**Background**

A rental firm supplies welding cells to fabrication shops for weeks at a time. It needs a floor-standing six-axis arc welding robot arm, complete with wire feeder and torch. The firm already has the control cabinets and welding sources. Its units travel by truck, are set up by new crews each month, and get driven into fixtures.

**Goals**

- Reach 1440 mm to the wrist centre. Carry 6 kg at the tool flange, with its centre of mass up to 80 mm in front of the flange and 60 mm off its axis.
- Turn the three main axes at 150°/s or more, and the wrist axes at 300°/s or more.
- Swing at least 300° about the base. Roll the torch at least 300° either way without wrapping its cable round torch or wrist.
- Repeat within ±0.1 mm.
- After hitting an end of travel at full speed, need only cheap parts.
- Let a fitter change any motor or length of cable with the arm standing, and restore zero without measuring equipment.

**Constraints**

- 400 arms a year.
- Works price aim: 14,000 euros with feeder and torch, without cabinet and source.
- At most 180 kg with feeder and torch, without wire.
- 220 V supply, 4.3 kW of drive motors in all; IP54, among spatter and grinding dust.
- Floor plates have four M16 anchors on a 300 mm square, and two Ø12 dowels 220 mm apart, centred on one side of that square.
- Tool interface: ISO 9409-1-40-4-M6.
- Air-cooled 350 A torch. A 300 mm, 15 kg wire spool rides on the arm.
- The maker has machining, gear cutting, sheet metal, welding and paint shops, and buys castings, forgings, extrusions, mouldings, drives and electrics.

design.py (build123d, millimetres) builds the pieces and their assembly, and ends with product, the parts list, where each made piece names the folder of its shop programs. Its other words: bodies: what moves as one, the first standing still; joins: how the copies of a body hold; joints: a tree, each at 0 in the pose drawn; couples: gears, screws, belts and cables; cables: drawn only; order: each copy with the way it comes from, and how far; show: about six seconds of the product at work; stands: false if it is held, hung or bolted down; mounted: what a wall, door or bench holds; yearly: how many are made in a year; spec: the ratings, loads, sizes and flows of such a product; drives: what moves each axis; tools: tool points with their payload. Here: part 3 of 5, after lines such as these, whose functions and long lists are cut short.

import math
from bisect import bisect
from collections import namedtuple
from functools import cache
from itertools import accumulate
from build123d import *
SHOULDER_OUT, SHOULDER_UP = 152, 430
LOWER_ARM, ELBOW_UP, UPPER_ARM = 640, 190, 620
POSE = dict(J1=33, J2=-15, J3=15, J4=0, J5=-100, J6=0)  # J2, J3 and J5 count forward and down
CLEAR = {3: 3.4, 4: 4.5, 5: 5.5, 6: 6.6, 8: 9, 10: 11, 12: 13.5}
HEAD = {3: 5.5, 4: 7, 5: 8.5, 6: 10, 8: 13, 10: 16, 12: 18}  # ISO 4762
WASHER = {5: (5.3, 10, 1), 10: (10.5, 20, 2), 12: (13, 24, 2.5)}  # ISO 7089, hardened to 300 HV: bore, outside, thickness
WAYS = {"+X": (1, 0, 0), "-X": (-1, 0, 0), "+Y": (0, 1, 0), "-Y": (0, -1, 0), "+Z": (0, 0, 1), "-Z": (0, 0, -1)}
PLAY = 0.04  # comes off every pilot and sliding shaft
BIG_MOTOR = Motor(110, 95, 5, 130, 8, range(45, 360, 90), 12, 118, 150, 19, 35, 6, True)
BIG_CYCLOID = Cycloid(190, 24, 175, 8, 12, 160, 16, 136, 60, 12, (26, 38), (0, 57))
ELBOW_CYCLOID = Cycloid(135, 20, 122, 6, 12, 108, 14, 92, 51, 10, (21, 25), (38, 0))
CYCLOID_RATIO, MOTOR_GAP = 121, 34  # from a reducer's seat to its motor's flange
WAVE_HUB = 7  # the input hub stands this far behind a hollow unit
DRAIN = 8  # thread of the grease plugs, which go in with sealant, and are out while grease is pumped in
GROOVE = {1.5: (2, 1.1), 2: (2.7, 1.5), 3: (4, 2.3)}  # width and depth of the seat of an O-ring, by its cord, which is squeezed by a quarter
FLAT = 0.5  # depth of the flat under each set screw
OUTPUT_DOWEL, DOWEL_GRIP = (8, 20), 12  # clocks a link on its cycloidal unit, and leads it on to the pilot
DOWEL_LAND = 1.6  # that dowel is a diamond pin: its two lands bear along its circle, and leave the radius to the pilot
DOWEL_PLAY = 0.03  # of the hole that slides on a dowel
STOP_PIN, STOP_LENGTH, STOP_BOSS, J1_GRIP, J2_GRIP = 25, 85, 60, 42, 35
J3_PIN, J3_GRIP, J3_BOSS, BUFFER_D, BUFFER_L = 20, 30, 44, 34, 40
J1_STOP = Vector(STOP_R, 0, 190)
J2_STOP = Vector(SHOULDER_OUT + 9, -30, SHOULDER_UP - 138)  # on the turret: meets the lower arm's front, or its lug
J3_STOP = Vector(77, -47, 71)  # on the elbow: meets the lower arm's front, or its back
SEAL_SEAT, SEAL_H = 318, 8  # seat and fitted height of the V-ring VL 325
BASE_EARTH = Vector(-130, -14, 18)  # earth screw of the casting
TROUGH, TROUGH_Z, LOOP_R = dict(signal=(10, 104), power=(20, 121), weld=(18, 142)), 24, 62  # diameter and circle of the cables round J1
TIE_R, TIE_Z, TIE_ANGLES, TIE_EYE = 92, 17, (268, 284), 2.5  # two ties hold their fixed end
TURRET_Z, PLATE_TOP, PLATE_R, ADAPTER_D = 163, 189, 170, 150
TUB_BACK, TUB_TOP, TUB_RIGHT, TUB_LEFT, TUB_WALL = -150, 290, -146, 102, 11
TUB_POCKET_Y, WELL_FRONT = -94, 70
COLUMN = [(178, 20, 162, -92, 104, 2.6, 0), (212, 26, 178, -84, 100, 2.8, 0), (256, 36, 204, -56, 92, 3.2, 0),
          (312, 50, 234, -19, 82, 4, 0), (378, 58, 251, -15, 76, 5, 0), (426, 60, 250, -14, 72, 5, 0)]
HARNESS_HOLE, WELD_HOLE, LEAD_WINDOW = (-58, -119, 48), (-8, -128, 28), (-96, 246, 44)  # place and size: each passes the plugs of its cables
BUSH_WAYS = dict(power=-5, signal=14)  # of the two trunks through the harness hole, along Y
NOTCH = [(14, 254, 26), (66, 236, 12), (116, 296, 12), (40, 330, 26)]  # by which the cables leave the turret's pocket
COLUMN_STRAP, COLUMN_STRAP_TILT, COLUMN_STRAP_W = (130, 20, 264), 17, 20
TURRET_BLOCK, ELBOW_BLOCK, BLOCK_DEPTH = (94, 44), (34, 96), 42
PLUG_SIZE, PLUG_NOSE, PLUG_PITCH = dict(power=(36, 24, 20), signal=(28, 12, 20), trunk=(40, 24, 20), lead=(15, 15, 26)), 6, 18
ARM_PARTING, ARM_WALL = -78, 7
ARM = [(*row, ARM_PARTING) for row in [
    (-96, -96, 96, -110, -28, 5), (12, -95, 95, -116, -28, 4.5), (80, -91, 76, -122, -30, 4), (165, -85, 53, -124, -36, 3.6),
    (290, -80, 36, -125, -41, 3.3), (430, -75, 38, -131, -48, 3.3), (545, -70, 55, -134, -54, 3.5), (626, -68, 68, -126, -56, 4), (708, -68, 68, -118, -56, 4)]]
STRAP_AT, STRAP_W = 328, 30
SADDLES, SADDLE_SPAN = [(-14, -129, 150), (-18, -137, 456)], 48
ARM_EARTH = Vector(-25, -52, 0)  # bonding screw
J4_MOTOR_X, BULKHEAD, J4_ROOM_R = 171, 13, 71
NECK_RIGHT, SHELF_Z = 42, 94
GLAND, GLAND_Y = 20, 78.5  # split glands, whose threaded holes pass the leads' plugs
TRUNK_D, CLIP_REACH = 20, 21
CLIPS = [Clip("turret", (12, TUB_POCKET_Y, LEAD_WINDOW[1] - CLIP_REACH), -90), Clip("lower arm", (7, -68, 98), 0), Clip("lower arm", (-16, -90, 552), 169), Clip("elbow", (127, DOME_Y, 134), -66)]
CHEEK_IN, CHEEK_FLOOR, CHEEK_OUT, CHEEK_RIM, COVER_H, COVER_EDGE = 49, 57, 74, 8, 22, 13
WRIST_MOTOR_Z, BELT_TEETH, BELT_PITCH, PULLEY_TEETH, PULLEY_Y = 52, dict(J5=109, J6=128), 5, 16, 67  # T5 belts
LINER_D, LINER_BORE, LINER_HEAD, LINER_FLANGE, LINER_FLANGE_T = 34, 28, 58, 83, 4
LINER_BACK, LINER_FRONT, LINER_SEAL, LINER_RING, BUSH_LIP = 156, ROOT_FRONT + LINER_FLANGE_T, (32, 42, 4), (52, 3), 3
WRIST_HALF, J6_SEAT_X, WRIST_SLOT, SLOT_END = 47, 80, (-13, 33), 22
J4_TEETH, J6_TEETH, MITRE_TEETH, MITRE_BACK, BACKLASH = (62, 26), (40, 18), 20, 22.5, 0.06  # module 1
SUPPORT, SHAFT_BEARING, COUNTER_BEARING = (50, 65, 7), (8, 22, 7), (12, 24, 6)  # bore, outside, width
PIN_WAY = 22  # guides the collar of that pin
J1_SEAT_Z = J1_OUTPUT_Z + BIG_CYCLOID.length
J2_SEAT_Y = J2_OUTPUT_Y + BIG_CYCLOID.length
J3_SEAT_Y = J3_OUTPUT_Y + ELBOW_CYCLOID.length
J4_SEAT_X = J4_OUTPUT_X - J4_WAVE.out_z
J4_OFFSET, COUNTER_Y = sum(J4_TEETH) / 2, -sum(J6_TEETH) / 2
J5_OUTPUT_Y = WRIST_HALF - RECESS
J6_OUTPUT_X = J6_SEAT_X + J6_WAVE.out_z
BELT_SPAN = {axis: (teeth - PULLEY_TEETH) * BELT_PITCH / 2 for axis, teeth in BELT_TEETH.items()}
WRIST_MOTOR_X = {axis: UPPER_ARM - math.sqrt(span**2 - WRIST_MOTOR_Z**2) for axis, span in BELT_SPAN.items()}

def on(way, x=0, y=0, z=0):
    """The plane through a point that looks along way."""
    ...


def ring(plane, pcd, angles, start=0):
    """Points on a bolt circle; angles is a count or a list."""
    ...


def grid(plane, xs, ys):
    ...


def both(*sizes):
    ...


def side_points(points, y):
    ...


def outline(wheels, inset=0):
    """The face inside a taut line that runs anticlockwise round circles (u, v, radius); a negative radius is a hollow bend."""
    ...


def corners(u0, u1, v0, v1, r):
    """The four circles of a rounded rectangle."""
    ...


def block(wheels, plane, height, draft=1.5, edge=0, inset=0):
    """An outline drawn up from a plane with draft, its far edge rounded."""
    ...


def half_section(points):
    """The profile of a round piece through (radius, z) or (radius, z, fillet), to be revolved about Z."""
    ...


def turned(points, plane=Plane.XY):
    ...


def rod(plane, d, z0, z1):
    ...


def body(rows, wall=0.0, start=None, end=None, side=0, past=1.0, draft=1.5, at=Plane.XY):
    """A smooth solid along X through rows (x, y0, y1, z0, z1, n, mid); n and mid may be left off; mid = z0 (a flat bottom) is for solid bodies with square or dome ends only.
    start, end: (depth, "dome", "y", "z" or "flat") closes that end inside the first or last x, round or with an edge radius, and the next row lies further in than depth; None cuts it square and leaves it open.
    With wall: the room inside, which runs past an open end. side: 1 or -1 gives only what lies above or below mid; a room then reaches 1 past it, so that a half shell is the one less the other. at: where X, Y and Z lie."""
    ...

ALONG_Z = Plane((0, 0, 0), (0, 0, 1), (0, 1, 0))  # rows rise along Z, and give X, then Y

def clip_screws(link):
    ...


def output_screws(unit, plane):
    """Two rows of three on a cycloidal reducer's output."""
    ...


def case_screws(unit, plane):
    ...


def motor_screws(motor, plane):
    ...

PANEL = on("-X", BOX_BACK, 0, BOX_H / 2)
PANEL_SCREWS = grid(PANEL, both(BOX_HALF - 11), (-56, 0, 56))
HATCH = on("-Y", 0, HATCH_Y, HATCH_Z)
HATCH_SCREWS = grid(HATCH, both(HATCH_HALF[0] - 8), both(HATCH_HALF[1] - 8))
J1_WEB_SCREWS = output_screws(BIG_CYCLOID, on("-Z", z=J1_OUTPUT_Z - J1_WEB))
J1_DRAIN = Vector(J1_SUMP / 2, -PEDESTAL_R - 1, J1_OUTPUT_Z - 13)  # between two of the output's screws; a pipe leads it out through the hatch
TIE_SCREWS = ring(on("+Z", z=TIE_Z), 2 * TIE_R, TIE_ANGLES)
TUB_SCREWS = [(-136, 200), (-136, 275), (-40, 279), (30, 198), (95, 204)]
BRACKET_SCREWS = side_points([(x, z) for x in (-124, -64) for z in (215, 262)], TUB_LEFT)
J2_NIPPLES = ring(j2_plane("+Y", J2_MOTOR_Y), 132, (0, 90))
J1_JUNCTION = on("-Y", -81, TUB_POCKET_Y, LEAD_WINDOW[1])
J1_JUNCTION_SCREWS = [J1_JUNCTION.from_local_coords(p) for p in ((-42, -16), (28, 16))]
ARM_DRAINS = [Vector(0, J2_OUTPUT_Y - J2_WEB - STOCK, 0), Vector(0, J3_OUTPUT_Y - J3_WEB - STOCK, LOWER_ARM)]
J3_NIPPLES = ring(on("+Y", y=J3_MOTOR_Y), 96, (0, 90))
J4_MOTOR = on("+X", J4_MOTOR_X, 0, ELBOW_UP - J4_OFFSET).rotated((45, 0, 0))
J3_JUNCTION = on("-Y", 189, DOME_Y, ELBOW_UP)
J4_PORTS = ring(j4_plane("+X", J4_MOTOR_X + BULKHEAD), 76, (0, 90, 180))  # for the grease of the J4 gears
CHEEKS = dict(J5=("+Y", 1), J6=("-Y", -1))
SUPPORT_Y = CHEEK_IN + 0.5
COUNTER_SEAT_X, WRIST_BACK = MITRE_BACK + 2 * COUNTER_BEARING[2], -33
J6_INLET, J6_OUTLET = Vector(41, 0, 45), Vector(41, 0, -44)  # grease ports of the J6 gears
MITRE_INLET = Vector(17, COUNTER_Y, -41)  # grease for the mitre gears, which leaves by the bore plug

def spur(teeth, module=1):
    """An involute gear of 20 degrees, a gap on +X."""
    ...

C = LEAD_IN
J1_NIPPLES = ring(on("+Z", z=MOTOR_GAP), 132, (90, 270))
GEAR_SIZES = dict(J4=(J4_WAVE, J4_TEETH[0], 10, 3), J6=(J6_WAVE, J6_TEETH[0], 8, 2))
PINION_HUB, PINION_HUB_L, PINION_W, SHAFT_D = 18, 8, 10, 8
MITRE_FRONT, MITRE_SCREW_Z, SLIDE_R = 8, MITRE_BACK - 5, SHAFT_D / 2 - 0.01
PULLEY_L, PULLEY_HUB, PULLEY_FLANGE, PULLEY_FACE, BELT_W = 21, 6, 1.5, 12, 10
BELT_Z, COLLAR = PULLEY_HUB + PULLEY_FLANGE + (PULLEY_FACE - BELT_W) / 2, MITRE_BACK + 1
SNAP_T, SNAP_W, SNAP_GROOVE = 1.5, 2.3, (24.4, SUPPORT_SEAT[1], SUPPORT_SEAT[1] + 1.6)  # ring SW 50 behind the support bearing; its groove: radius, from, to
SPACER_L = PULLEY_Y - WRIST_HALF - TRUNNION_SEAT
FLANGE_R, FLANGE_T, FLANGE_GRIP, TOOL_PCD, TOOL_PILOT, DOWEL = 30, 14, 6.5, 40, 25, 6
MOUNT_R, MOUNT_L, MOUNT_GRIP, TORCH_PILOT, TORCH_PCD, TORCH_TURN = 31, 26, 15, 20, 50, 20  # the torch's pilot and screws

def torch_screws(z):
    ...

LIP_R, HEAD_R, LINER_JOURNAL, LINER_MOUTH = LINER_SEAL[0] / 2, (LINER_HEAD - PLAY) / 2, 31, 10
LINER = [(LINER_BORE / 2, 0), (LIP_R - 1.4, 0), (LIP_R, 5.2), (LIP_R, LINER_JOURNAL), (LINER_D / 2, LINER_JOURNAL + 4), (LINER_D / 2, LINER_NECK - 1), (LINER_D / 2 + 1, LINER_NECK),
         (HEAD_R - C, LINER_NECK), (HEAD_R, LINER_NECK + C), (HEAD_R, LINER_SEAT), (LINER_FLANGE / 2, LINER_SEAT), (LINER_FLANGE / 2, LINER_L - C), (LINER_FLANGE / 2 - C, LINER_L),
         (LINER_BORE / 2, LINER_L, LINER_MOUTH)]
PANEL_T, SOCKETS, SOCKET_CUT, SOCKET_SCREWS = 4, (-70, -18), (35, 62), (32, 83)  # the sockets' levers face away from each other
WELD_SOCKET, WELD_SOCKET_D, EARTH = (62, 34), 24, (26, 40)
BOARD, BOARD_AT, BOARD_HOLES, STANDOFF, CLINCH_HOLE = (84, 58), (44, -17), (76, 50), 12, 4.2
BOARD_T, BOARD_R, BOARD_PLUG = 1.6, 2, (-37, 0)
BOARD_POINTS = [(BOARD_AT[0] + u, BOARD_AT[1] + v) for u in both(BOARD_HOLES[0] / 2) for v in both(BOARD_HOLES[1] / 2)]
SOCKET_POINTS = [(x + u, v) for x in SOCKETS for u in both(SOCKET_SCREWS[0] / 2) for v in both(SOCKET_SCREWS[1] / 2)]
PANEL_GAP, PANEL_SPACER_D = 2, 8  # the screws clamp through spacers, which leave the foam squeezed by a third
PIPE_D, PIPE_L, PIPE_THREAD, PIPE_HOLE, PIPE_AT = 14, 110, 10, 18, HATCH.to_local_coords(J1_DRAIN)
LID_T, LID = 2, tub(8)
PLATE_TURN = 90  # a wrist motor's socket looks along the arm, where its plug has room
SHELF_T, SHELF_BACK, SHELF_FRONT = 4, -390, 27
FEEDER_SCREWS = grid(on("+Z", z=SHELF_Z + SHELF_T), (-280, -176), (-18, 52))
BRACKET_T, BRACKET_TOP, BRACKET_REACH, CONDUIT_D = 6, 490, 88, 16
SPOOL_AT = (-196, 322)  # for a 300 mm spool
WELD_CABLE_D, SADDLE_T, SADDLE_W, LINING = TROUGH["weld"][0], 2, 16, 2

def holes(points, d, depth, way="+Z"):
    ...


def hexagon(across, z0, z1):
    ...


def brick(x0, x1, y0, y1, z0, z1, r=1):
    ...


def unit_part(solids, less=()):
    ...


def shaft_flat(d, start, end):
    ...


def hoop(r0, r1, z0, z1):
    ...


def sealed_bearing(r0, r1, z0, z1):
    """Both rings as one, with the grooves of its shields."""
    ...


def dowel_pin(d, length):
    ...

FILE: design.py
def diamond_pin():
    """A p6 shank, which keeps it from turning in its hole, a neck, and a g6 head that is relieved along X."""
    (d, length), head = OUTPUT_DOWEL, OUTPUT_DOWEL[1] - DOWEL_GRIP
    shank, r, neck, end = (d + 0.02) / 2, (d - 0.01) / 2, 0.35 * d, d / 10
    tip = r + DOWEL_LAND / 2 / math.tan(math.radians(30))
    with BuildPart() as pin:
        revolve(half_section([(0, 0), (0.4 * d, 0), (r, end), (r, head - 1), (neck, head - 1), (neck, head), (shank, head), (shank, length - end), (0.4 * d, length), (0, length)]), Axis.Z)
        with BuildSketch():
            Circle(d)
            Polygon((0, -tip), (tip * math.tan(math.radians(30)), 0), (0, tip), (-tip * math.tan(math.radians(30)), 0), align=None, mode=Mode.SUBTRACT)
        extrude(amount=head - 1, mode=Mode.SUBTRACT)
    return pin.part


def washer(d):
    bore, outside, thickness = WASHER[d]
    return hoop(bore / 2, outside / 2, 0, thickness)


def make_snap_ring():
    r, start, _ = SNAP_GROOVE
    return unit_part(hoop(r, r + SNAP_W, start, start + SNAP_T), [brick(r - 2, r + 4, *both(2), start, start + SNAP_T)])


def buffer(pin):
    """Stretched over its stop pin."""
    return hoop(pin / 2 - 0.2, BUFFER_D / 2, 0, BUFFER_L)


def make_turret_seal():
    """A V-ring, 10.5 high when free, on the shoulder of the base's rim; its lip runs on the turret's faced underside, 5 inside the edge"""
    r, lip = SEAL_SEAT / 2 - 0.3, SEAL_H + 0.5
    return turned([(r, 0), (r + 6.5, 0), (r + 6.5, 4), (r + 2, 5), (r + 6.3, lip - 0.8), (r + 5.6, lip), (r + 0.5, 5.7), (r, 4.5)])


def lip_seal(bore, outside, width):
    """The lip looks at the grease, toward +Z."""
    r, rim, wall = bore / 2, outside / 2 + 0.1, (outside - bore) / 7
    return turned([(r + 0.75 * wall, 0), (rim - wall / 4, 0), (rim, 0.1 * width), (rim, width), (rim - wall, width), (rim - wall, wall), (r + 1.05 * wall, wall), (r + 1.05 * wall, width - 0.4),
                   (r + 0.8 * wall, width - 0.4), (r, 0.72 * width), (r + 0.7 * wall, wall)])


def make_liner_bush():
    """Stretched over the liner's rear end; the cables run over its round lip."""
    bore, r = LINER_BORE / 2, LIP_R
    return turned([(bore, 0), (bore, -BUSH_LIP, 2), (r + 1.5, -BUSH_LIP, 0.8), (r + 1.5, 9), (r - 0.4, 9), *[(u - 0.4, z) for u, z in LINER[2:0:-1]]])


def make_drain_pipe():
    """Leads the old grease of J1 out of the base."""
    return unit_part([rod(Plane.XY, DRAIN, -PIPE_THREAD, 0), rod(Plane.XY, PIPE_D, 0, PIPE_L - 10), hexagon(12, PIPE_L - 10, PIPE_L)],
                     [rod(Plane.XY, 5, -PIPE_THREAD, PIPE_L), *holes([(0, 0, PIPE_L)], DRAIN, PIPE_THREAD)])


def make_standoff():
    return hoop(1.5, CLINCH_HOLE / 2, 0, STANDOFF)


def make_grease_nipple():
    return unit_part([turned([(0, -5.5), (3, -5.5), (3, 3), (2.45, 4.4), (2.45, 5.8), (3.25, 6.8), (3.25, 7.9), (1.6, 10.5), (0, 10.5)]), hexagon(7, 0, 3)])


# Servo motors: the flange's face on z = 0, the shaft along +Z, the sockets toward +Y
def motor_rooms(m):
    """Radius inside the frame, and where the winding's room and the brake's end."""
    return 0.41 * m.side, -0.66 * m.frame, -0.72 * m.frame, 3 - m.frame


def motor_bearings(m):
    _, winding, shield, _ = motor_rooms(m)
    return {"front bearing": (m.shaft / 2 + 0.03, m.shaft, -m.flange, -1), "rear bearing": (m.shaft / 2 + 0.03, 0.9 * m.shaft, shield, winding)}


def oil_seal(m):
    """In the pilot of a motor whose shaft stands in grease: bore, outside, width."""
    return m.shaft, round(1.6 * m.shaft), m.pilot_h


def socket_points(m):
    """Tops of the power and the encoder socket; the small motor has one for both."""
    return [Vector(0, 0.62 * m.side, -0.5 * m.frame), Vector(0, 0.52 * m.side, -(m.frame + m.length) / 2)][:2 if m.key else 1]


def motor_housing(m):
    room, winding, shield, back = motor_rooms(m)
    half, corner = m.side / 2, m.pcd / 2 - HEAD[m.screw] / 2 - 0.4
    with BuildPart() as housing:
        with BuildSketch():
            Rectangle(m.side, m.side)
            Circle(m.pcd / 2 + 0.8 * m.screw, mode=Mode.INTERSECT)
            with Locations(*motor_screws(m, Plane.XY)):
                Circle(CLEAR[m.screw] / 2, mode=Mode.SUBTRACT)
        extrude(amount=-m.flange)
        with BuildSketch() as frame:
            Rectangle(m.side - 1, m.side - 1)
            Rectangle(2 * corner, 2 * corner, rotation=45, mode=Mode.INTERSECT)
            fillet(frame.vertices(), 0.2 * m.side)
        extrude(amount=-m.frame)
        add([rod(Plane.XY, m.pilot - PLAY, 0, m.pilot_h), brick(*both(0.13 * m.side), half - 2, socket_points(m)[0].Y, -0.64 * m.frame, -0.36 * m.frame)])
        add([rod(Plane.XY, 2 * room, winding, -m.flange), rod(Plane.XY, 2 * room, back, shield)], mode=Mode.SUBTRACT)
        add([rod(Plane.XY, m.shaft + 0.4, -m.frame, m.pilot_h), *(rod(Plane.XY, 2 * r, z0, z1) for _, r, z0, z1 in motor_bearings(m).values())], mode=Mode.SUBTRACT)
        if m.sealed:  # groove of the O-ring, and seat of the oil seal
            add([hoop(m.pilot / 2 + 1.1, m.pilot / 2 + 3.9, -1.5, 0), rod(Plane.XY, oil_seal(m)[1], 0, m.pilot_h)], mode=Mode.SUBTRACT)
    return housing.part


def motor_stator(m):
    room, winding, _, _ = motor_rooms(m)
    bore, front, back, turn = 0.58 * room, -m.flange - 1, winding + 1, 0.06 * m.frame
    return turned([(bore + 1, back), (room - 1, back), (room - 1, back + turn), (room, back + turn), (room, front - turn), (room - 1, front - turn), (room - 1, front), (bore + 1, front),
                   (bore + 1, front - turn), (bore, front - turn), (bore, back + turn), (bore + 1, back + turn)])


def motor_rotor(m):
    """Shaft, magnets, brake disc and code disc."""
    room, winding, shield, _ = motor_rooms(m)
    solids = [rod(Plane.XY, m.shaft - 0.02, 8 - m.length, m.shaft_l), rod(Plane.XY, 1.16 * room - 1, winding + 0.05, -m.flange - 0.05),
              rod(Plane.XY, 1.7 * room, shield - 3, shield - 0.2), rod(Plane.XY, room, 8 - m.length, 9 - m.length)]
    if not m.key:
        return unit_part(solids, shaft_flat(m.shaft, 5, m.shaft_l))
    return unit_part([*solids, brick(m.shaft / 2 - 2, m.shaft / 2 + 2.5, *both(m.key / 2), 10, m.shaft_l - 2, 0.3)], holes([(0, 0, m.shaft_l)], m.key, 16))


def motor_brake(m):
    room, _, shield, back = motor_rooms(m)
    hub, plate = m.shaft / 2 + 2, shield - 3.2
    return turned([(hub, back), (room, back), (room, plate), (hub, plate), (hub, plate - 2), (room - 3, plate - 2), (room - 3, plate - 2.3), (hub, plate - 2.3)])


def motor_encoder(m):
    r = 0.44 * m.side
    cap = turned([(0, -m.length), (r, -m.length, 0.1 * m.side), (r, -m.frame), (r - 2, -m.frame), (r - 2, 4.5 - m.length), (0.25 * m.side, 4.5 - m.length), (0.25 * m.side, 7 - m.length), (0, 7 - m.length)])
    return unit_part([cap, *(brick(*both(0.09 * m.side), r - 1.8, p.Y, p.Z - 7, p.Z + 7) for p in socket_points(m)[1:])])


def servo(m):
    return dict(housing=motor_housing(m), stator=motor_stator(m), rotor=motor_rotor(m), brake=motor_brake(m), encoder=motor_encoder(m),
                **{name: sealed_bearing(*sizes) for name, sizes in motor_bearings(m).items()})


# Cycloidal reducers: the seat on z = 0, the output toward +Z
MAIN_BEARING = 10  # width of the two angular contact bearings that carry a link


def cycloid_case(u):
    pilot, r, groove = (u.body - PLAY) / 2, u.output / 2, -u.pilot_l / 2
    return unit_part(turned([(r + 1, -u.pilot_l), (pilot - 2, -u.pilot_l), (pilot, 2 - u.pilot_l), (pilot, groove - 1.4), (u.body / 2 - 1.5, groove - 1.4), (u.body / 2 - 1.5, groove + 1.4), (pilot, groove + 1.4),
                             (pilot, 0), (u.od / 2, 0), (u.od / 2, u.flange), (u.body / 2, u.flange), (u.body / 2, u.length - 10), (r + 4, u.length - 10), (r + 4, -MAIN_BEARING), (r + 1, -MAIN_BEARING)]),
                     holes(case_screws(u, on("+Z", z=u.flange)), CLEAR[u.screw], u.flange))


SEAL_GRIP = 0.6  # the free lip is so much smaller a side than the output that it runs on


def cycloid_rings(u):
    r, seal = u.output / 2, u.length - 15
    return {"inner bearing": sealed_bearing(r - 3, r + 4, -MAIN_BEARING, 0), "outer bearing": sealed_bearing(r - 3, r + 4, seal - MAIN_BEARING, seal),
            "seal": turned([(r + 4, seal + 0.5), (r + 4, seal + 5), (r - SEAL_GRIP, seal + 5), (r - SEAL_GRIP, seal + 3), (r + 1, seal + 4), (r + 3, seal + 4), (r + 3, seal + 0.5)])}


def cycloid_output(u, m):
    """The carrier, with the discs and cranks that it holds."""
    r, hub, neck, seal = (u.output - PLAY) / 2, m.shaft / 2 + 8, u.output / 2 - 3.03, u.length - 15
    return unit_part(turned([(hub, 2 - u.pilot_l), (r - 1, 2 - u.pilot_l), (r - 1, -MAIN_BEARING - 0.05), (neck, -MAIN_BEARING - 0.05), (neck, 0.5), (r + 3, 0.5), (r + 3, seal - MAIN_BEARING - 0.5), (neck, seal - MAIN_BEARING - 0.5),
                             (neck, seal + 0.05), (r, seal + 0.05), (r, u.length - C), (r - C, u.length), (9.5, u.length), (9.5, 10), (hub, 10)]),
                     holes(output_screws(u, on("+Z", z=u.length)), u.out_screw, 22) + holes([(*u.dowel, u.length)], OUTPUT_DOWEL[0] + DOWEL_PLAY, 10))


def pinion_length(m):
    return 45 if m is BIG_MOTOR else 40


def cycloid_pinion(m):
    """On the motor's shaft: a key and an axial screw hold it."""
    tip = m.shaft_l + pinion_length(m)
    return unit_part([turned([(0, 7), (m.shaft / 2 + 6.5, 7), (m.shaft / 2 + 6.5, m.shaft_l + 5), (5.8, m.shaft_l + 7), (5.8, tip), (0, tip)]), Solid.extrude(Plane.XY.offset(tip - 12) * spur(12, 1.25), (0, 0, 12))],
                     [rod(Plane.XY, m.shaft, 0, m.shaft_l), brick(0, m.shaft / 2 + 2.8, *both(m.key / 2), 0, m.shaft_l, 0.3), rod(Plane.XY, CLEAR[m.key], 0, tip)])


# Strain wave units: the seat on z = 0. The hollow ones stand out of their seats; the short one of J5 hangs through its seat, so its Z looks at the input.
def wave_bearing(u, play=0):
    """The crossed roller bearing between housing and output."""
    size, start = u.output / 54, 4 if u.bore else -3
    return u.output / 2 - 1.5 * size - play, u.output / 2 + 2.5 * size, start - play, start + 6 * size + play


def wave_housing(u):
    body_r, inner = (u.body - PLAY) / 2, u.output / 2 + 0.3
    if not u.bore:
        profile = [(inner, -8), (body_r - C, -8), (body_r, C - 8), (body_r, 0), (u.od / 2, 0), (u.od / 2, u.flange), (28, u.flange), (27, u.depth), (u.shaft / 2 + 0.05, u.depth), (u.shaft / 2 + 0.05, 4), (inner, 4)]
    else:
        profile = [(u.shaft / 2 + 0.3, -u.depth), (body_r - 1, -u.depth), (body_r, 1 - u.depth), (body_r, 0), (u.od / 2, 0), (u.od / 2, u.flange), (u.body / 2, u.flange), (u.body / 2, u.out_z - 5), (inner, u.out_z - 5),
                   (inner, 2), (u.shaft / 2 + 0.3, 2)]
    return unit_part(turned(profile), [hoop(*wave_bearing(u)), *holes(case_screws(u, on("+Z", z=u.flange)), CLEAR[u.screw], u.flange)])


J5_DROP = CHEEK_FLOOR - J5_OUTPUT_Y


def wave_output_holes(u):
    return (ring(on("+Z", z=u.out_z), u.out_pcd, u.out_angles), u.out_screw, 9) if u.bore else (ring(on("-Z", z=-J5_DROP), u.out_pcd, u.out_angles), u.out_screw, 8, "-Z")


def wave_output(u):
    r, inner = (u.output - PLAY) / 2, u.shaft / 2 + 0.3
    profile = [(inner, 2.2), (r, 2.2), (r, u.out_z - C), (r - C, u.out_z), (inner, u.out_z)] if u.bore else [(0, -J5_DROP), (r - C, -J5_DROP), (r, C - J5_DROP), (r, 3.8), (20.3, 3.8), (20.3, -3.2), (0, -3.2)]
    return unit_part(turned(profile), [hoop(*wave_bearing(u, 0.03)), *holes(*wave_output_holes(u))])


def wave_input_holes(u):
    return ring(on("-Z", z=-u.depth - WAVE_HUB), u.hub_pcd, 6), u.hub_screw, 6.5, "-Z"


def wave_input(u):
    if not u.bore:
        end = PULLEY_Y + PULLEY_L - CHEEK_FLOOR
        return unit_part(turned([(0, -3), (20, -3), (20, 3.8), (SLIDE_R, 3.8), (SLIDE_R, end), (0, end)]), shaft_flat(u.shaft, end - PULLEY_L, end))
    low, hub = -u.depth - WAVE_HUB, (u.hub - PLAY) / 2
    return unit_part(turned([(u.bore / 2, low), (hub, low), (hub, -u.depth - 0.3), (u.shaft / 2, -u.depth - 0.3), (u.shaft / 2, u.out_z + 1), (u.bore / 2, u.out_z + 1)]), holes(*wave_input_holes(u)))


MITRE_SCREW = on("+X", 8, 0, MITRE_SCREW_Z)


def make_mitre_gear():
    """Module 1, the apex at the origin, a tooth on +X."""
    r, c, inner = MITRE_TEETH / 2, math.sqrt(0.5), 0.74
    flank = [(-1.4, 0.9), (-0.5, 0.84), (0, 0.7), (0.5, 0.52), (1, 0.28)]  # height over the pitch cone, half thickness
    heel = [Vector(r + h * c, way * w, r - h * c) for way, side in ((1, flank), (-1, flank[::-1])) for h, w in side]
    tooth = Solid.make_loft([Wire.make_polygon([p * f for p in heel]) for f in (inner, 1)], True)
    root = (r - 1.25 * c, r + 1.25 * c)
    with BuildPart() as gear:
        revolve(half_section([(SHAFT_D / 2, root[1] * inner + 0.4), (root[0] * inner - 0.6, root[1] * inner + 0.4), (root[0] * inner - 0.1, root[1] * inner - 0.12), (root[0] + 0.1, root[1] + 0.12),
                              (8, root[1] + 1.4), (8, MITRE_BACK - 0.5), (7.5, MITRE_BACK), (SHAFT_D / 2, MITRE_BACK)]), Axis.Z)
        add([tooth.rotate(Axis.Z, 360 * k / MITRE_TEETH) for k in range(MITRE_TEETH)])
        add(rod(MITRE_SCREW, 4, -6, 1), mode=Mode.SUBTRACT)
    return gear.part


PULLEY_SCREW = on("+X", 9, 0, PULLEY_HUB / 2)


def timing_pulley(flanges):
    """The motors' pulleys have no outer flange, so that the belts slide on."""
    r, top = 12.31, PULLEY_L - PULLEY_FLANGE
    with BuildPart() as pulley:
        with BuildSketch(Plane.XY.offset(PULLEY_HUB + PULLEY_FLANGE)):
            Circle(r)
            with PolarLocations(r, PULLEY_TEETH):
                Polygon((0.3, 1.7), (-1.95, 0.9), (-1.95, -0.9), (0.3, -1.7), align=None, mode=Mode.SUBTRACT)
        extrude(amount=PULLEY_FACE)
        add([rod(Plane.XY, 18, 0, PULLEY_HUB), *(rod(Plane.XY, 28, z, z + PULLEY_FLANGE) for z in (PULLEY_HUB, top)[:flanges])])
        add([rod(Plane.XY, SHAFT_D, 0, PULLEY_L), rod(PULLEY_SCREW, 4, -7, 1)], mode=Mode.SUBTRACT)
    return pulley.part


def belt(axis):
    """T5, round two like pulleys: one at the origin, one along +X."""
    span, r = BELT_SPAN[axis], PULLEY_TEETH * BELT_PITCH / math.tau

    def point(s, out):
        back, s = divmod(s, span + math.pi * r)
        turn = max(s - span, 0) / r
        x, y = min(s, span) + (r + out) * math.sin(turn), (r + out) * math.cos(turn)
        return (span - x, -y) if back % 2 else (x, y)

    inside = [point((k + 0.5) * BELT_PITCH + u, out) for k in range(BELT_TEETH[axis]) for u, out in ((-1.32, -0.35), (-0.85, -1.6), (0.85, -1.6), (1.32, -0.35))]
    return Solid.extrude(Face(outline([(0, 0, r + 0.6), (span, 0, r + 0.6)]).outer_wire(), [Wire.make_polygon(inside)]), (0, 0, BELT_W))


def make_base_socket():
    """Heavy rectangular bulkhead socket, size 10B, with its locking lever."""
    lever = [brick(*both(24), -5, 5, 10, 20), brick(21.4, 25, *both(26), 12, 34)]
    return unit_part([brick(*both(21.5, 46.5), 0, 4, 4), brick(*both(21.4, 36.5), 4, 29, 5), brick(*both(16.5, 29), -24, 0, 3), *lever],
                     [brick(*both(17, 32), 20, 29, 3), *holes(grid(Plane.XY.offset(4), both(SOCKET_SCREWS[0] / 2), both(SOCKET_SCREWS[1] / 2)), CLEAR[4], 4), *holes(grid(Plane.XY.offset(20), both(7), range(-24, 25, 12)), 4, 8)])


def make_weld_socket():
    """Central connector for welding current, gas and the feeder's leads, in an insulating body."""
    return turned([(0, -30), (10, -30), (10, -14), (WELD_SOCKET_D / 2, -14), (WELD_SOCKET_D / 2, 0), (18, 0), (17, 16), (7, 16), (7, 2), (0, 2)])


def make_panel_spacer():
    return hoop(2.65, PANEL_SPACER_D / 2, 0, PANEL_GAP)


def make_pulley_spacer():
    return hoop(4.05, 5.25, 0, SPACER_L)


def plug_nose(kind, play=0):
    """With the rib that keys it."""
    wide, deep, _ = (size / 2 - 2.5 + play for size in PLUG_SIZE[kind])
    nose = rod(Plane.XY, 2 * wide, -PLUG_NOSE, 0) if kind == "lead" else brick(*both(wide, deep), -PLUG_NOSE, 0, 2)
    return nose.fuse(brick(wide - 1, wide + 1, *both(1 + play), -PLUG_NOSE, 0, 0.2))


def harness_plug(kind):
    """Moulded on its cable."""
    wide, deep, long = PLUG_SIZE[kind]
    grip = turned([(0, 0), (wide / 2, 0), (wide / 2, 0.6 * long), (5.5, long), (0, long)]) if kind == "lead" else block(corners(*both(wide / 2, deep / 2), 4), Plane.XY, long, 0, 1)
    return unit_part([grip, plug_nose(kind)])


# The sockets of the two junction blocks, by the plugs that they take
TURRET_SOCKETS = {
    **{kind: [on("-Z", HARNESS_HOLE[0], HARNESS_HOLE[1] + y, J1_JUNCTION.origin.Z - TURRET_BLOCK[1] / 2)] for kind, y in BUSH_WAYS.items()},
    "trunk": [Plane(J1_JUNCTION.from_local_coords((TURRET_BLOCK[0] / 2, 0, 13)), WAYS["+Z"], WAYS["+X"])],
    "lead": [on("+Y", LEAD_WINDOW[0] + x, TUB_POCKET_Y, LEAD_WINDOW[1] + z) for x in both(PLUG_PITCH / 2) for z in both(PLUG_PITCH / 2)],
}
ELBOW_SOCKETS = {kind: [Plane(J3_JUNCTION.from_local_coords((-ELBOW_BLOCK[0] / 2, *p)), WAYS["+Z"], WAYS["-X"]) for p in places]
                 for kind, places in dict(trunk=[(-28, 13)], lead=[(2 + PLUG_PITCH * (k // 2), 12 + PLUG_PITCH * (k % 2)) for k in range(5)]).items()}


def junction_block(size, plane, screws_at, sockets):
    recesses = [plane.location.inverse() * socket.location * plug_nose(kind, 0.05) for kind, places in sockets.items() for socket in places]
    return unit_part(brick(*both(size[0] / 2, size[1] / 2), 0, BLOCK_DEPTH, 3), recesses + holes(map(plane.to_local_coords, screws_at), CLEAR[4], BLOCK_DEPTH, "-Z"))


GLAND_THREAD = 8


def make_gland():
    shell = turned([(0, -GLAND_THREAD), (GLAND / 2, -GLAND_THREAD), (GLAND / 2, 0), (9.6, 0), (9.6, 6), (12, 6), (12, 19), (9, 25), (0, 25)])
    return unit_part([shell, hexagon(24, 0, 4)], rod(Plane.XY, 9, -GLAND_THREAD, 25))


def make_grommet():
    """In the hatch cover, round the drain pipe."""
    bore, r = PIPE_D / 2, PIPE_HOLE / 2
    return turned([(bore, -2, 1.5), (r + 1.5, -2), (r + 1.5, 0), (r, 0), (r, PANEL_T), (r + 3, PANEL_T), (r + 3, PANEL_T + 2), (bore, PANEL_T + 2, 1.5)])


def cable_bush(hole, cables):
    """Closes a hole of the turret's plate and grips the cables in it; cables: offset along Y, and diameter."""
    return unit_part(rod(Plane.XY, hole[2] + 0.4, 0, 10), [rod(on("+Z", y=y), d, 0, 10) for y, d in cables])


def make_spool_hub():
    return unit_part(turned([(0, 0), (42, 0), (42, 10), (25.5, 10), (25.5, 114), (31, 114), (31, 126, 4), (20, 126), (20, 30), (0, 30)]), holes([(0, 0, 0)], 10, 24, "-Z"))


def make_cable_strap():
    """Round the lower arm and over the weld cable."""
    arm, x = body(ARM, start=(96, "z"), end=(68, "z"), at=ALONG_Z), SADDLES[0][0] - 2

    def loop(z, lift):
        centre, points = Vector(x, ARM_PARTING, z), []
        for way in ring(Plane.XY, 2, 48):
            p = max((hit for hit, _ in arm.find_intersection_points(Axis(centre, way))), key=way.dot)
            points.append(p + way * lift - Vector(0, 27 * math.exp(-((p.X - x) / 26) ** 2) * (way.Y < 0), 0))
        return Wire(Edge.make_spline(points, periodic=True, parameters=list(range(49))))

    return unit_part(*(Solid.make_loft([loop(STRAP_AT + z, lift) for z in both(STRAP_W / 2 + past)], True) for lift, past in ((1.6, 0), (0, 0.5))))


def make_turret_strap():
    """Round the turret's column, and across the mouth of the motor's well."""
    column, slant = body(COLUMN, at=ALONG_Z), Plane(COLUMN_STRAP).rotated((0, COLUMN_STRAP_TILT, 0))

    def loop(z, lift):
        centre, points = slant.offset(z).origin, []
        for way in (p - slant.origin for p in ring(slant, 2, 72)):
            reach = max((hit - centre).dot(way) for hit, _ in column.find_intersection_points(Axis(centre, way)))
            points.append(centre + way * (min(reach, (centre.X - WELL_FRONT + 8) / max(-way.X, 0.1)) + lift))
        return Wire(Edge.make_spline(points, periodic=True, parameters=list(range(73))))

    return unit_part(*(Solid.make_loft([loop(k * (COLUMN_STRAP_W + past) / 4, lift) for k in range(-2, 3)]) for lift, past in ((2.1, 0), (0.5, 1))))


def make_saddle_liner():
    """Longer than its saddle, to keep the weld cable off the edges."""
    return hoop(WELD_CABLE_D / 2, WELD_CABLE_D / 2 + LINING, *both(SADDLE_W / 2 + 5))


CLIP_T, CLIP_W = 1, 15  # DIN 3016, about the middle of its screw's seat
CLIP_R = TRUNK_D / 2 + LINING + CLIP_T
CLIP_LOOP = on("+Y", -CLIP_REACH, 0, CLIP_R)


def make_trunk_clip():
    return unit_part([rod(CLIP_LOOP, 2 * CLIP_R, *both(CLIP_W / 2)), brick(3 - CLIP_REACH, 0, *both(CLIP_W / 2), 0, 2 * CLIP_T), rod(Plane.XY, CLIP_W - 1, 0, 2 * CLIP_T)],
                     [rod(CLIP_LOOP, 2 * (CLIP_R - CLIP_T), *both(CLIP_W)), rod(Plane.XY, CLEAR[6], 0, 2 * CLIP_T)])


def make_clip_liner():
    return unit_part(rod(CLIP_LOOP, 2 * (CLIP_R - CLIP_T), *both(CLIP_W / 2 + 2)), rod(CLIP_LOOP, TRUNK_D, *both(CLIP_W)))


def make_harness_tie():
    """Round the three cables in the trough, about the middle of its screw's seat."""
    signal, power, weld = [(r - TIE_R, TROUGH_Z - TIE_Z, d / 2) for d, r in TROUGH.values()]
    band = lambda width, inset: block([signal, power, weld, power], on("-Y", y=width / 2), width, 0, inset=inset)
    return unit_part([band(7.6, -1.8), brick(-6, 10, *both(6), 0, TIE_EYE, 3)], [band(14, 0), rod(Plane.XY, CLEAR[6], 0, TIE_EYE)])


def make_edge_guard():
    """On the lid's edge, where the cables leave the turret."""
    sheet = lambda wheels, z0, z1, inset: block(wheels, Plane.XY.offset(z0), z1 - z0, 0, inset=inset)
    with BuildPart() as guard:
        add(sheet(LID, -1.5, LID_T + 1.5, -2))
        add([sheet(LID, -2, LID_T + 2, 7), sheet(LID, 0.15, LID_T - 0.15, 0)], mode=Mode.SUBTRACT)
        add(sheet(NOTCH, -2, LID_T + 2, 3), mode=Mode.INTERSECT)
    return guard.part


LUG_T, LUG_END, LOCK_T = 1.7, (18, 0, 2.8), 0.7

def make_earth_lug():
    barrel = on("+X", *LUG_END)
    return unit_part([block([(0, 0, 5), (9, 0, 2.5)], Plane.XY, LUG_T, 0), rod(barrel, 5.5, -9, 0)], [rod(Plane.XY, 6.4, 0, LUG_T), rod(barrel, 3.8, -6, 0)])


def make_lock_washer():
    return hoop(3.2, 5.5, 0, LOCK_T)


CONDUIT_THREAD, CONDUIT_BOOT = 14, 60


def make_conduit_fitting():
    """All plastic, with a ceramic bell mouth: the wire is live back to the spool."""
    r, mouth = CONDUIT_D / 2, -CONDUIT_THREAD - 6
    return unit_part([turned([(r - 2, mouth), (r - 1, mouth), (r - 1, -CONDUIT_THREAD), (r, -CONDUIT_THREAD), (r, 0), (r + 1, 8), (5, CONDUIT_BOOT), (2, CONDUIT_BOOT), (2, mouth + 10, 30)]),
                      hexagon(22, 0, 7) - rod(Plane.XY, r, 0, 7)])


# Wire feeder, on the elbow
WIRE_Y, FEEDER_MOTOR_X, FEEDER_OUTLET, FEEDER_INLET, FEEDER_FOOT, UNION_L = 20, -338, -146, -415, 6, 16
WIRE = on("+X", 0, WIRE_Y, ELBOW_UP)
FEEDER_STUD = Vector(-166, -2, ELBOW_UP - 20)


def make_feeder_frame():
    floor = SHELF_Z + SHELF_T
    plate = block([(-345, ELBOW_UP - 6, 44), (-290, floor + 12, 8), (-166, floor + 12, 8), (-164, ELBOW_UP + 26, 10), (-262, ELBOW_UP + 30, 10)], on("-Y", y=WIRE_Y + 22), 14, 0, 2)
    return unit_part([brick(-298, -160, -28, 62, floor, floor + FEEDER_FOOT, 6), plate], holes([p + (0, 0, FEEDER_FOOT) for p in FEEDER_SCREWS], CLEAR[6], FEEDER_FOOT))


def make_feeder_motor():
    return turned([(0, 0), (46, 0), (46, 8), (43, 9), (43, 44, 5), (0, 44)], on("-Y", FEEDER_MOTOR_X, WIRE_Y + 8, ELBOW_UP))


def make_feeder_motor_cap():
    return turned([(0, 44), (36, 44), (34, 52, 5), (14, 54), (12, 57), (0, 57)], on("-Y", FEEDER_MOTOR_X, WIRE_Y + 8, ELBOW_UP))


def make_feeder_rolls():
    """Two grooved drive rolls, the pressure arm with its rolls, and its knob."""
    rolls = [turned([(0, 0), (16, 0), (16, 7), (15, 8), (16, 9), (16, 15), (7, 15), (7, 21), (0, 21)], on("-Y", x, WIRE_Y + 8, ELBOW_UP + z)) for x in (-254, -208) for z in both(15.8)]
    arm = brick(-268, -194, WIRE_Y - 2, WIRE_Y + 8, ELBOW_UP + 26, ELBOW_UP + 38, 2)
    return unit_part([*rolls, arm, turned([(0, 36), (4, 36), (4, 50), (9, 52), (8, 74, 3), (0, 74)], on("+Z", -214, WIRE_Y + 2, ELBOW_UP))])


def feeder_conductor():
    """Carries the welding current through the outlet block, from the weld cable's terminal to the union"""
    x, y, z = FEEDER_STUD
    return [rod(on("+Y", x, y, z), 14, 0, WIRE_Y - y), brick(x - 8, x + 8, WIRE_Y - 7, WIRE_Y + 6.5, z - 8, ELBOW_UP + 7), rod(WIRE, 12, x, FEEDER_OUTLET)]


def make_feeder_outlet():
    return unit_part([turned([(0, -186), (8, -186), (8, FEEDER_OUTLET - 7), (14, FEEDER_OUTLET - 6), (14, FEEDER_OUTLET - 2), (12, FEEDER_OUTLET), (0, FEEDER_OUTLET)], WIRE),
                      brick(-180, -152, FEEDER_STUD.Y, WIRE_Y + 8, ELBOW_UP - 34, ELBOW_UP + 10, 2)], feeder_conductor())


def make_feeder_union():
    """The brass nut that holds the torch cable."""
    return unit_part([WIRE * hexagon(27, FEEDER_OUTLET, FEEDER_OUTLET + UNION_L), *feeder_conductor()], rod(WIRE, 4, FEEDER_INLET, FEEDER_OUTLET + UNION_L))


def make_feeder_gas_nipple():
    """Under the outlet block."""
    seat = on("-Z", FEEDER_STUD.X, WIRE_Y - 8, ELBOW_UP - 34)
    return unit_part([seat * hexagon(17, 0, 12), turned([(0, 12), (6.5, 12), (6.5, 24), (4, 26), (4, 36), (0, 36)], seat)])


def make_feeder_inlet():
    return turned([(0, FEEDER_INLET), (7, FEEDER_INLET), (10, FEEDER_INLET + 3), (10, -394), (7, -392), (7, FEEDER_MOTOR_X - 46), (0, FEEDER_MOTOR_X - 46)], WIRE)


# Torch, from the top of its mount along Z; the neck bends toward -Y
TORCH_X = J6_OUTPUT_X + FLANGE_T + MOUNT_L
STEM, SENSOR, NUT, CLAMP, NECK_STRAIGHT, NECK_R, NECK_ANGLE, NECK_END, NOZZLE = 80, 120, 150, 180, 198, 50, 45, 38, 66
NECK_CENTRE = Axis((0, -NECK_R, NECK_STRAIGHT), (1, 0, 0))
NECK_OUT = Plane(Pos(NECK_CENTRE.position) * Rot(NECK_ANGLE, 0, 0) * Pos(0, NECK_R, 0))
TORCH_FLANGE_T, STEM_R = 6, 20
# The torch turns endlessly about the core of the swivel in its stem, which stands still with the cable. The cable ends in a long insulated pin
# that passes the wrist and plugs into the core. A set screw locks it; at J6 = 0 a key reaches that through the stem's side
PIN_D, PIN_BACK, PIN_COLLAR, PIN_TIP = 15, SLOT_END - 1, 5, 44  # its back is measured along the wrist
CORE_R, CORE_JOURNAL, CORE_STEPS = 15, 11, (8, 26, 35, 62, 74)  # lock collar, bearing, the rings for current and sensor, bearing with the gas seal
PIN_LOCK, LOCK_SCREW, KEY_HOLE = on("+X", PIN_D / 2, 0, 17), 6, 7


def make_torch_flange():
    """With its pilot, and the pin that clocks the neck."""
    pilot, bore = (TORCH_PILOT - PLAY) / 2, PIN_D / 2 + 0.5
    plate = turned([(bore, -4), (pilot - C, -4), (pilot, C - 4), (pilot, 0), (MOUNT_R, 0), (MOUNT_R, TORCH_FLANGE_T, 1), (bore, TORCH_FLANGE_T)])
    return unit_part([plate, Pos(TOOL_PCD / 2, 0, -DOWEL) * dowel_pin(DOWEL, DOWEL + 2)], holes(torch_screws(TORCH_FLANGE_T), CLEAR[5], TORCH_FLANGE_T))


def swivel_core_shape(play=0):
    start, neck, rings, tail, end = CORE_STEPS
    wide, journal = CORE_R + 10 * play, CORE_JOURNAL + play
    return turned([(0, start - play), (wide, start - play), (wide, neck + play), (journal, neck + play), (journal, rings - play), (wide, rings - play), (wide, tail + play),
                   (journal, tail + play), (journal, end + play), (0, end + play)])


def make_torch_stem():
    """The housing of the swivel, lined with insulation."""
    foot = TORCH_FLANGE_T
    shell = turned([(PIN_D / 2 + 0.5, foot), (STEM_R - 1, foot), (STEM_R - 1, 28), (STEM_R, 30), (STEM_R, STEM - 8), (STEM_R - 3, STEM), (2, STEM), (2, PIN_TIP), (PIN_D / 2 + 0.5, PIN_TIP)])
    return unit_part(shell, [swivel_core_shape(0.05), rod(PIN_LOCK, KEY_HOLE, 0, STEM_R)])


def make_swivel_core():
    """Its socket has a band of contact springs, and O-rings for the gas."""
    return unit_part(swivel_core_shape(), [rod(Plane.XY, PIN_D, 0, PIN_TIP), rod(Plane.XY, 4, 0, STEM), rod(PIN_LOCK, LOCK_SCREW, -2, CORE_R)])


def make_torch_coupling():
    """The pin that is crimped on the torch cable, with a flat for its lock screw, and an acetal collar that turns freely in the wrist."""
    back, collar, r, lock = PIN_BACK - TORCH_X, PIN_WAY / 2 - 0.1, (PIN_D - PLAY) / 2, PIN_LOCK.origin.Z
    pin = turned([(2, back), (collar, back), (collar, back + PIN_COLLAR - 1), (collar - 1, back + PIN_COLLAR), (r, back + PIN_COLLAR), (r, PIN_TIP - 2), (r - 1, PIN_TIP), (2, PIN_TIP)])
    return unit_part(pin, shaft_flat(PIN_D, lock - 3, lock + 3))


def make_key_plug():
    """Shuts the key's hole, under which the core is live."""
    return turned([(0, -3), (KEY_HOLE / 2 + 0.1, -3), (KEY_HOLE / 2 + 0.1, 0), (5, 0), (5, 1.5, 1), (0, 1.5)])


def make_torch_guard():
    """The loop that carries the shock sensor's lead."""
    path = Edge.make_spline([(0, 2 - STEM_R, 13), (0, -33, 26), (0, -35, 52), (0, 2 - STEM_R, STEM - 12)], [(0, -1, 0), (0, 1, 0)])
    return unit_part(Solid.sweep(Face(Wire.make_circle(4, Plane(path @ 0, z_dir=path % 0))), path), [make_torch_stem()])


def make_shock_sensor():
    return turned([(2, STEM), (21, STEM, 2), (21, STEM + 14), (20, STEM + 15), (21, STEM + 16), (21, SENSOR, 4), (2, SENSOR)])


def make_torch_boot():
    return turned([(2, SENSOR), (17, SENSOR), (17, SENSOR + 8, 2), (14, SENSOR + 10), (15, SENSOR + 18, 2), (12, SENSOR + 21), (12, NUT), (2, NUT)])


def make_neck_clamp():
    return unit_part([brick(*both(15), -19, 15, NUT, CLAMP, 7), *[rod(on("+X", 0, -12, NUT + z), 8, -18, 18) for z in (8, 22)]], rod(Plane.XY, 4, NUT, CLAMP))


def make_torch_neck():
    bend = Solid.revolve(Face(Wire.make_circle(8, Plane.XY.offset(NECK_STRAIGHT))), NECK_ANGLE, NECK_CENTRE)
    return unit_part([rod(Plane.XY, 16, CLAMP, NECK_STRAIGHT), bend, rod(NECK_OUT, 16, 0, NECK_END)])


def make_gas_nozzle():
    """With the contact tip and the end of the wire."""
    end = NECK_END + NOZZLE
    return turned([(0, NECK_END), (9.5, NECK_END), (9.5, end - 20), (7.5, end), (6.5, end), (8, end - 20), (8, NECK_END + 14), (3, NECK_END + 14), (3, end - 2), (0.6, end), (0.6, end + 10), (0, end + 10)], NECK_OUT)


# ---------------------------------------------------------------- where everything stands

BASE = Rot(0, 0, -90)
TURRET = BASE * Rot(0, 0, POSE["J1"])
LOWER = TURRET * Pos(SHOULDER_OUT, 0, SHOULDER_UP) * Rot(0, POSE["J2"], 0)
ELBOW = LOWER * Pos(0, 0, LOWER_ARM) * Rot(0, POSE["J3"], 0)
UPPER = ELBOW * Pos(0, 0, ELBOW_UP) * Rot(POSE["J4"], 0, 0)
HAND = UPPER * Pos(UPPER_ARM, 0, 0) * Rot(0, POSE["J5"], 0)
TOOL = HAND * Rot(POSE["J6"], 0, 0)
LINKS = {"base": BASE, "turret": TURRET, "lower arm": LOWER, "elbow": ELBOW, "upper arm": UPPER, "wrist": HAND, "flange": TOOL}


def at(way, x=0, y=0, z=0):
    return on(way, x, y, z).location


def spots(frame, way, points, lift=0):
    """Places that look along way, lifted off points of a frame."""
    return [frame * at(way, *point) * Pos(0, 0, lift) for point in points]


def belt_line(axis):
    """On the hub of a wrist motor's pulley, X toward the pulley on the J5 axis."""
    way, side = CHEEKS[axis]
    return UPPER * Plane((WRIST_MOTOR_X[axis], side * PULLEY_Y, WRIST_MOTOR_Z), (UPPER_ARM - WRIST_MOTOR_X[axis], 0, -WRIST_MOTOR_Z), WAYS[way]).location


SEATS = dict(J1=at("-Z", z=J1_SEAT_Z), J2=at("-Y", y=J2_SEAT_Y), J3=at("-Y", y=J3_SEAT_Y), J4=at("+X", J4_SEAT_X), J5=at("+Y", y=CHEEK_FLOOR), J6=at("+X", J6_SEAT_X))
CASES = dict(J1=TURRET, J2=TURRET * Pos(SHOULDER_OUT, 0, SHOULDER_UP), J3=ELBOW, J4=ELBOW * Pos(0, 0, ELBOW_UP), J5=UPPER * Pos(UPPER_ARM, 0, 0), J6=HAND)
OUTPUTS = dict(J1=BASE, J2=LOWER, J3=LOWER * Pos(0, 0, LOWER_ARM), J4=UPPER, J5=HAND, J6=TOOL)
CASE = {axis: CASES[axis] * seat for axis, seat in SEATS.items()}
OUTPUT = {axis: OUTPUTS[axis] * seat for axis, seat in SEATS.items()}
PLATES = dict(J5=UPPER * at("+Y", WRIST_MOTOR_X["J5"], CHEEK_FLOOR, WRIST_MOTOR_Z), J6=UPPER * at("-Y", WRIST_MOTOR_X["J6"], -CHEEK_FLOOR, WRIST_MOTOR_Z) * Rot(0, 0, 180))
CYCLOIDS = dict(J1=BIG_CYCLOID, J2=BIG_CYCLOID, J3=ELBOW_CYCLOID)
MOTOR = {**{axis: CASE[axis] * Pos(0, 0, -MOTOR_GAP) * Rot(0, 0, 90) for axis in CYCLOIDS}, "J4": ELBOW * J4_MOTOR.location, **{axis: plate * Rot(0, 0, -PLATE_TURN) for axis, plate in PLATES.items()}}
MAIN_AXES, WRIST_AXES = ("J1", "J2"), ("J4", "J5", "J6")
GEAR = {axis: CASE[axis] * Pos(0, 0, pilot - width - unit.depth - WAVE_HUB) for axis, (unit, _, width, pilot) in GEAR_SIZES.items()}
J4_PINION = GEAR["J4"] * Rot(0, 0, 90) * Pos(-J4_OFFSET, 0, -PINION_HUB_L)
COUNTER, CROSS = HAND * at("+X", y=COUNTER_Y), HAND * at("-Y", y=COUNTER_Y)
MITRES = [COUNTER * Rot(0, 0, 90), CROSS * Rot(0, 0, 4.5 * 360 / MITRE_TEETH)]  # each with its shaft, the set screw on the flat
PULLEYS = [belt_line(axis) * Pos(span, 0, 0) * Rot(0, 0, 360 / PULLEY_TEETH * (span / BELT_PITCH + 0.5)) for axis in CHEEKS for span in (0, BELT_SPAN[axis])]
ON_SHAFT = Pos(0, 0, CHEEK_FLOOR - PULLEY_Y)
J4_ROTOR, WRIST_ROTORS = MOTOR["J4"] * Rot(0, 0, (MOTOR["J4"].inverse() * J4_PINION).orientation.Z), [place * ON_SHAFT for place in PULLEYS[::2]]
COUNTER_BEARINGS = [COUNTER * Pos(0, 0, MITRE_BACK + k * COUNTER_BEARING[2]) for k in (1, 0)]
SHAFT_BEARINGS = [CROSS * Pos(0, 0, COLLAR + k * SHAFT_BEARING[2]) for k in (0, 1)]
TRUNNION_AT, SUPPORT_AT = HAND * at("-Y", y=-WRIST_HALF), HAND * at("-Y", y=-SUPPORT_Y)
ADAPTER_AT, PANEL_AT = TURRET * Pos(0, 0, J1_SEAT_Z), BASE * PANEL.offset(PANEL_GAP).location
FLANGE_AT, MOUNT_AT, TORCH = (TOOL * at("+X", x) for x in (J6_OUTPUT_X, J6_OUTPUT_X + FLANGE_T, TORCH_X))
BOARD_PLACE = PANEL_AT * at("-Z", *BOARD_AT, PANEL_T - STANDOFF)
HATCH_AT, PIPE_PLACE = BASE * HATCH.offset(PANEL_GAP).location, BASE * at("-Y", *J1_DRAIN)
HARNESS_PLUGS = {kind: [link * socket.location for link, sockets in ((TURRET, TURRET_SOCKETS), (ELBOW, ELBOW_SOCKETS)) for socket in sockets.get(kind, [])] for kind in PLUG_SIZE}
CLIP_PLACES = [LINKS[clip.link] * at("-Y", *clip.screw) * Rot(0, 0, clip.turn) for clip in CLIPS]
NIPPLES = {"turret": spots(ADAPTER_AT, "+Z", J1_NIPPLES) + spots(TURRET, "+Y", J2_NIPPLES), "elbow": spots(ELBOW, "+Y", J3_NIPPLES), "wrist": spots(HAND, "+Z", [J6_INLET]) + spots(HAND, "-Z", [MITRE_INLET])}
PLUGS = [PIPE_PLACE * Pos(0, 0, PIPE_L), *spots(LOWER, "-Y", ARM_DRAINS, -1), *spots(ELBOW, "-X", J4_PORTS, BULKHEAD + 1), *spots(HAND, "-Z", [J6_OUTLET], -3), HAND * at("-X", WRIST_BACK, COUNTER_Y)]
SEAT_RINGS = [OUTPUT[axis] * Pos(0, 0, unit.length + 0.5) for axis, unit in CYCLOIDS.items()]
OUTPUT_DOWELS = [OUTPUT[axis] * Pos(*unit.dowel, unit.length + DOWEL_GRIP - OUTPUT_DOWEL[1]) * Rot(0, 0, math.degrees(math.atan2(*unit.dowel[::-1]))) for axis, unit in CYCLOIDS.items()]
STOPS, ARM_STOP = spots(TURRET, "-Z", [J1_STOP], -J1_GRIP) + spots(TURRET, "-Y", [J2_STOP], -J2_GRIP), ELBOW * at("-Y", *J3_STOP)
TIES = [BASE * Rot(0, 0, angle) * Pos(TIE_R, 0, TIE_Z) for angle in TIE_ANGLES]
LUGS = [PANEL_AT * at("-Z", *EARTH) * Rot(0, 0, 180), LOWER * at("-Y", *ARM_EARTH) * Rot(0, 0, 180), BASE * Pos(BASE_EARTH) * Rot(0, 0, 90)]
LID_AT, LOCK_AT = TURRET * at("-Y", y=TUB_RIGHT), TORCH * PIN_LOCK.location
HARNESS_BUSH, WELD_BUSH = (TURRET * Pos(x, y, PLATE_TOP - 11) for x, y, _ in (HARNESS_HOLE, WELD_HOLE))
SUNK = Pos(0, 0, -FLAT)


def in_groove(ring_size, side=-1):
    """From a face to the middle of the O-ring's seat under it, or over it."""
    return Pos(0, 0, side * GROOVE[ring_size[1]][1] / 2)


def case_bolts(axis, unit):
    return spots(CASE[axis], "+Z", case_screws(unit, Plane.XY), unit.flange)


def motor_bolts(axis, motor):
    return spots(MOTOR[axis], "-Z", motor_screws(motor, Plane.XY), motor.flange)


def pinion_bolt(axis, motor):
    return [MOTOR[axis] * Pos(0, 0, motor.shaft_l + pinion_length(motor))]


Screws = namedtuple("Screws", "body d length places")  # ISO 4762, class 12.9, all set with thread locker; a place is under the head
SCREWS = {
    "J1 output screw": Screws("base", 12, 40, spots(BASE, "-Z", J1_WEB_SCREWS)),
    "Tie screw": Screws("base", 6, 10, spots(BASE, "+Z", TIE_SCREWS, TIE_EYE)),
    "Panel screw": Screws("base", 5, 12, spots(BASE, "-X", PANEL_SCREWS, PANEL_GAP + PANEL_T)),
    "Hatch screw": Screws("base", 5, 12, spots(BASE, "-Y", HATCH_SCREWS, PANEL_GAP + PANEL_T)),
    "Base earth screw": Screws("base", 6, 12, [LUGS[2] * Pos(0, 0, LUG_T + LOCK_T)]),
    "Socket screw": Screws("base", 4, 8, spots(PANEL_AT, "+Z", SOCKET_POINTS, PANEL_T + 4)),
    "Earth screw": Screws("base", 6, 16, [LUGS[0] * Pos(0, 0, LUG_T + LOCK_T)]),
    "Board screw": Screws("base", 3, 6, spots(PANEL_AT, "-Z", BOARD_POINTS, STANDOFF - PANEL_T + BOARD_T)),
    "J1 case screw": Screws("turret", 8, 60, case_bolts("J1", BIG_CYCLOID)),
    "J1 motor screw": Screws("turret", 8, 20, motor_bolts("J1", BIG_MOTOR)),
    "J1 pinion screw": Screws("J1 rotor", 6, 55, pinion_bolt("J1", BIG_MOTOR)),
    "Turret junction screw": Screws("turret", 4, 50, spots(TURRET, "-Y", J1_JUNCTION_SCREWS, BLOCK_DEPTH)),
    "Turret clip screw": Screws("turret", 6, 12, spots(TURRET, "-Y", clip_screws("turret"), 2 * CLIP_T)),
    "Lid screw": Screws("turret", 5, 10, spots(TURRET, "-Y", side_points(TUB_SCREWS, TUB_RIGHT), LID_T)),
    "Bracket screw": Screws("turret", 8, 16, spots(TURRET, "+Y", BRACKET_SCREWS, BRACKET_T)),
    "Hub screw": Screws("turret", 10, 25, spots(TURRET, "-Y", side_points([SPOOL_AT], TUB_LEFT))),
    "J2 case screw": Screws("turret", 8, 40, case_bolts("J2", BIG_CYCLOID)),
    "J2 motor screw": Screws("turret", 8, 20, motor_bolts("J2", BIG_MOTOR)),
    "J2 pinion screw": Screws("J2 rotor", 6, 55, pinion_bolt("J2", BIG_MOTOR)),
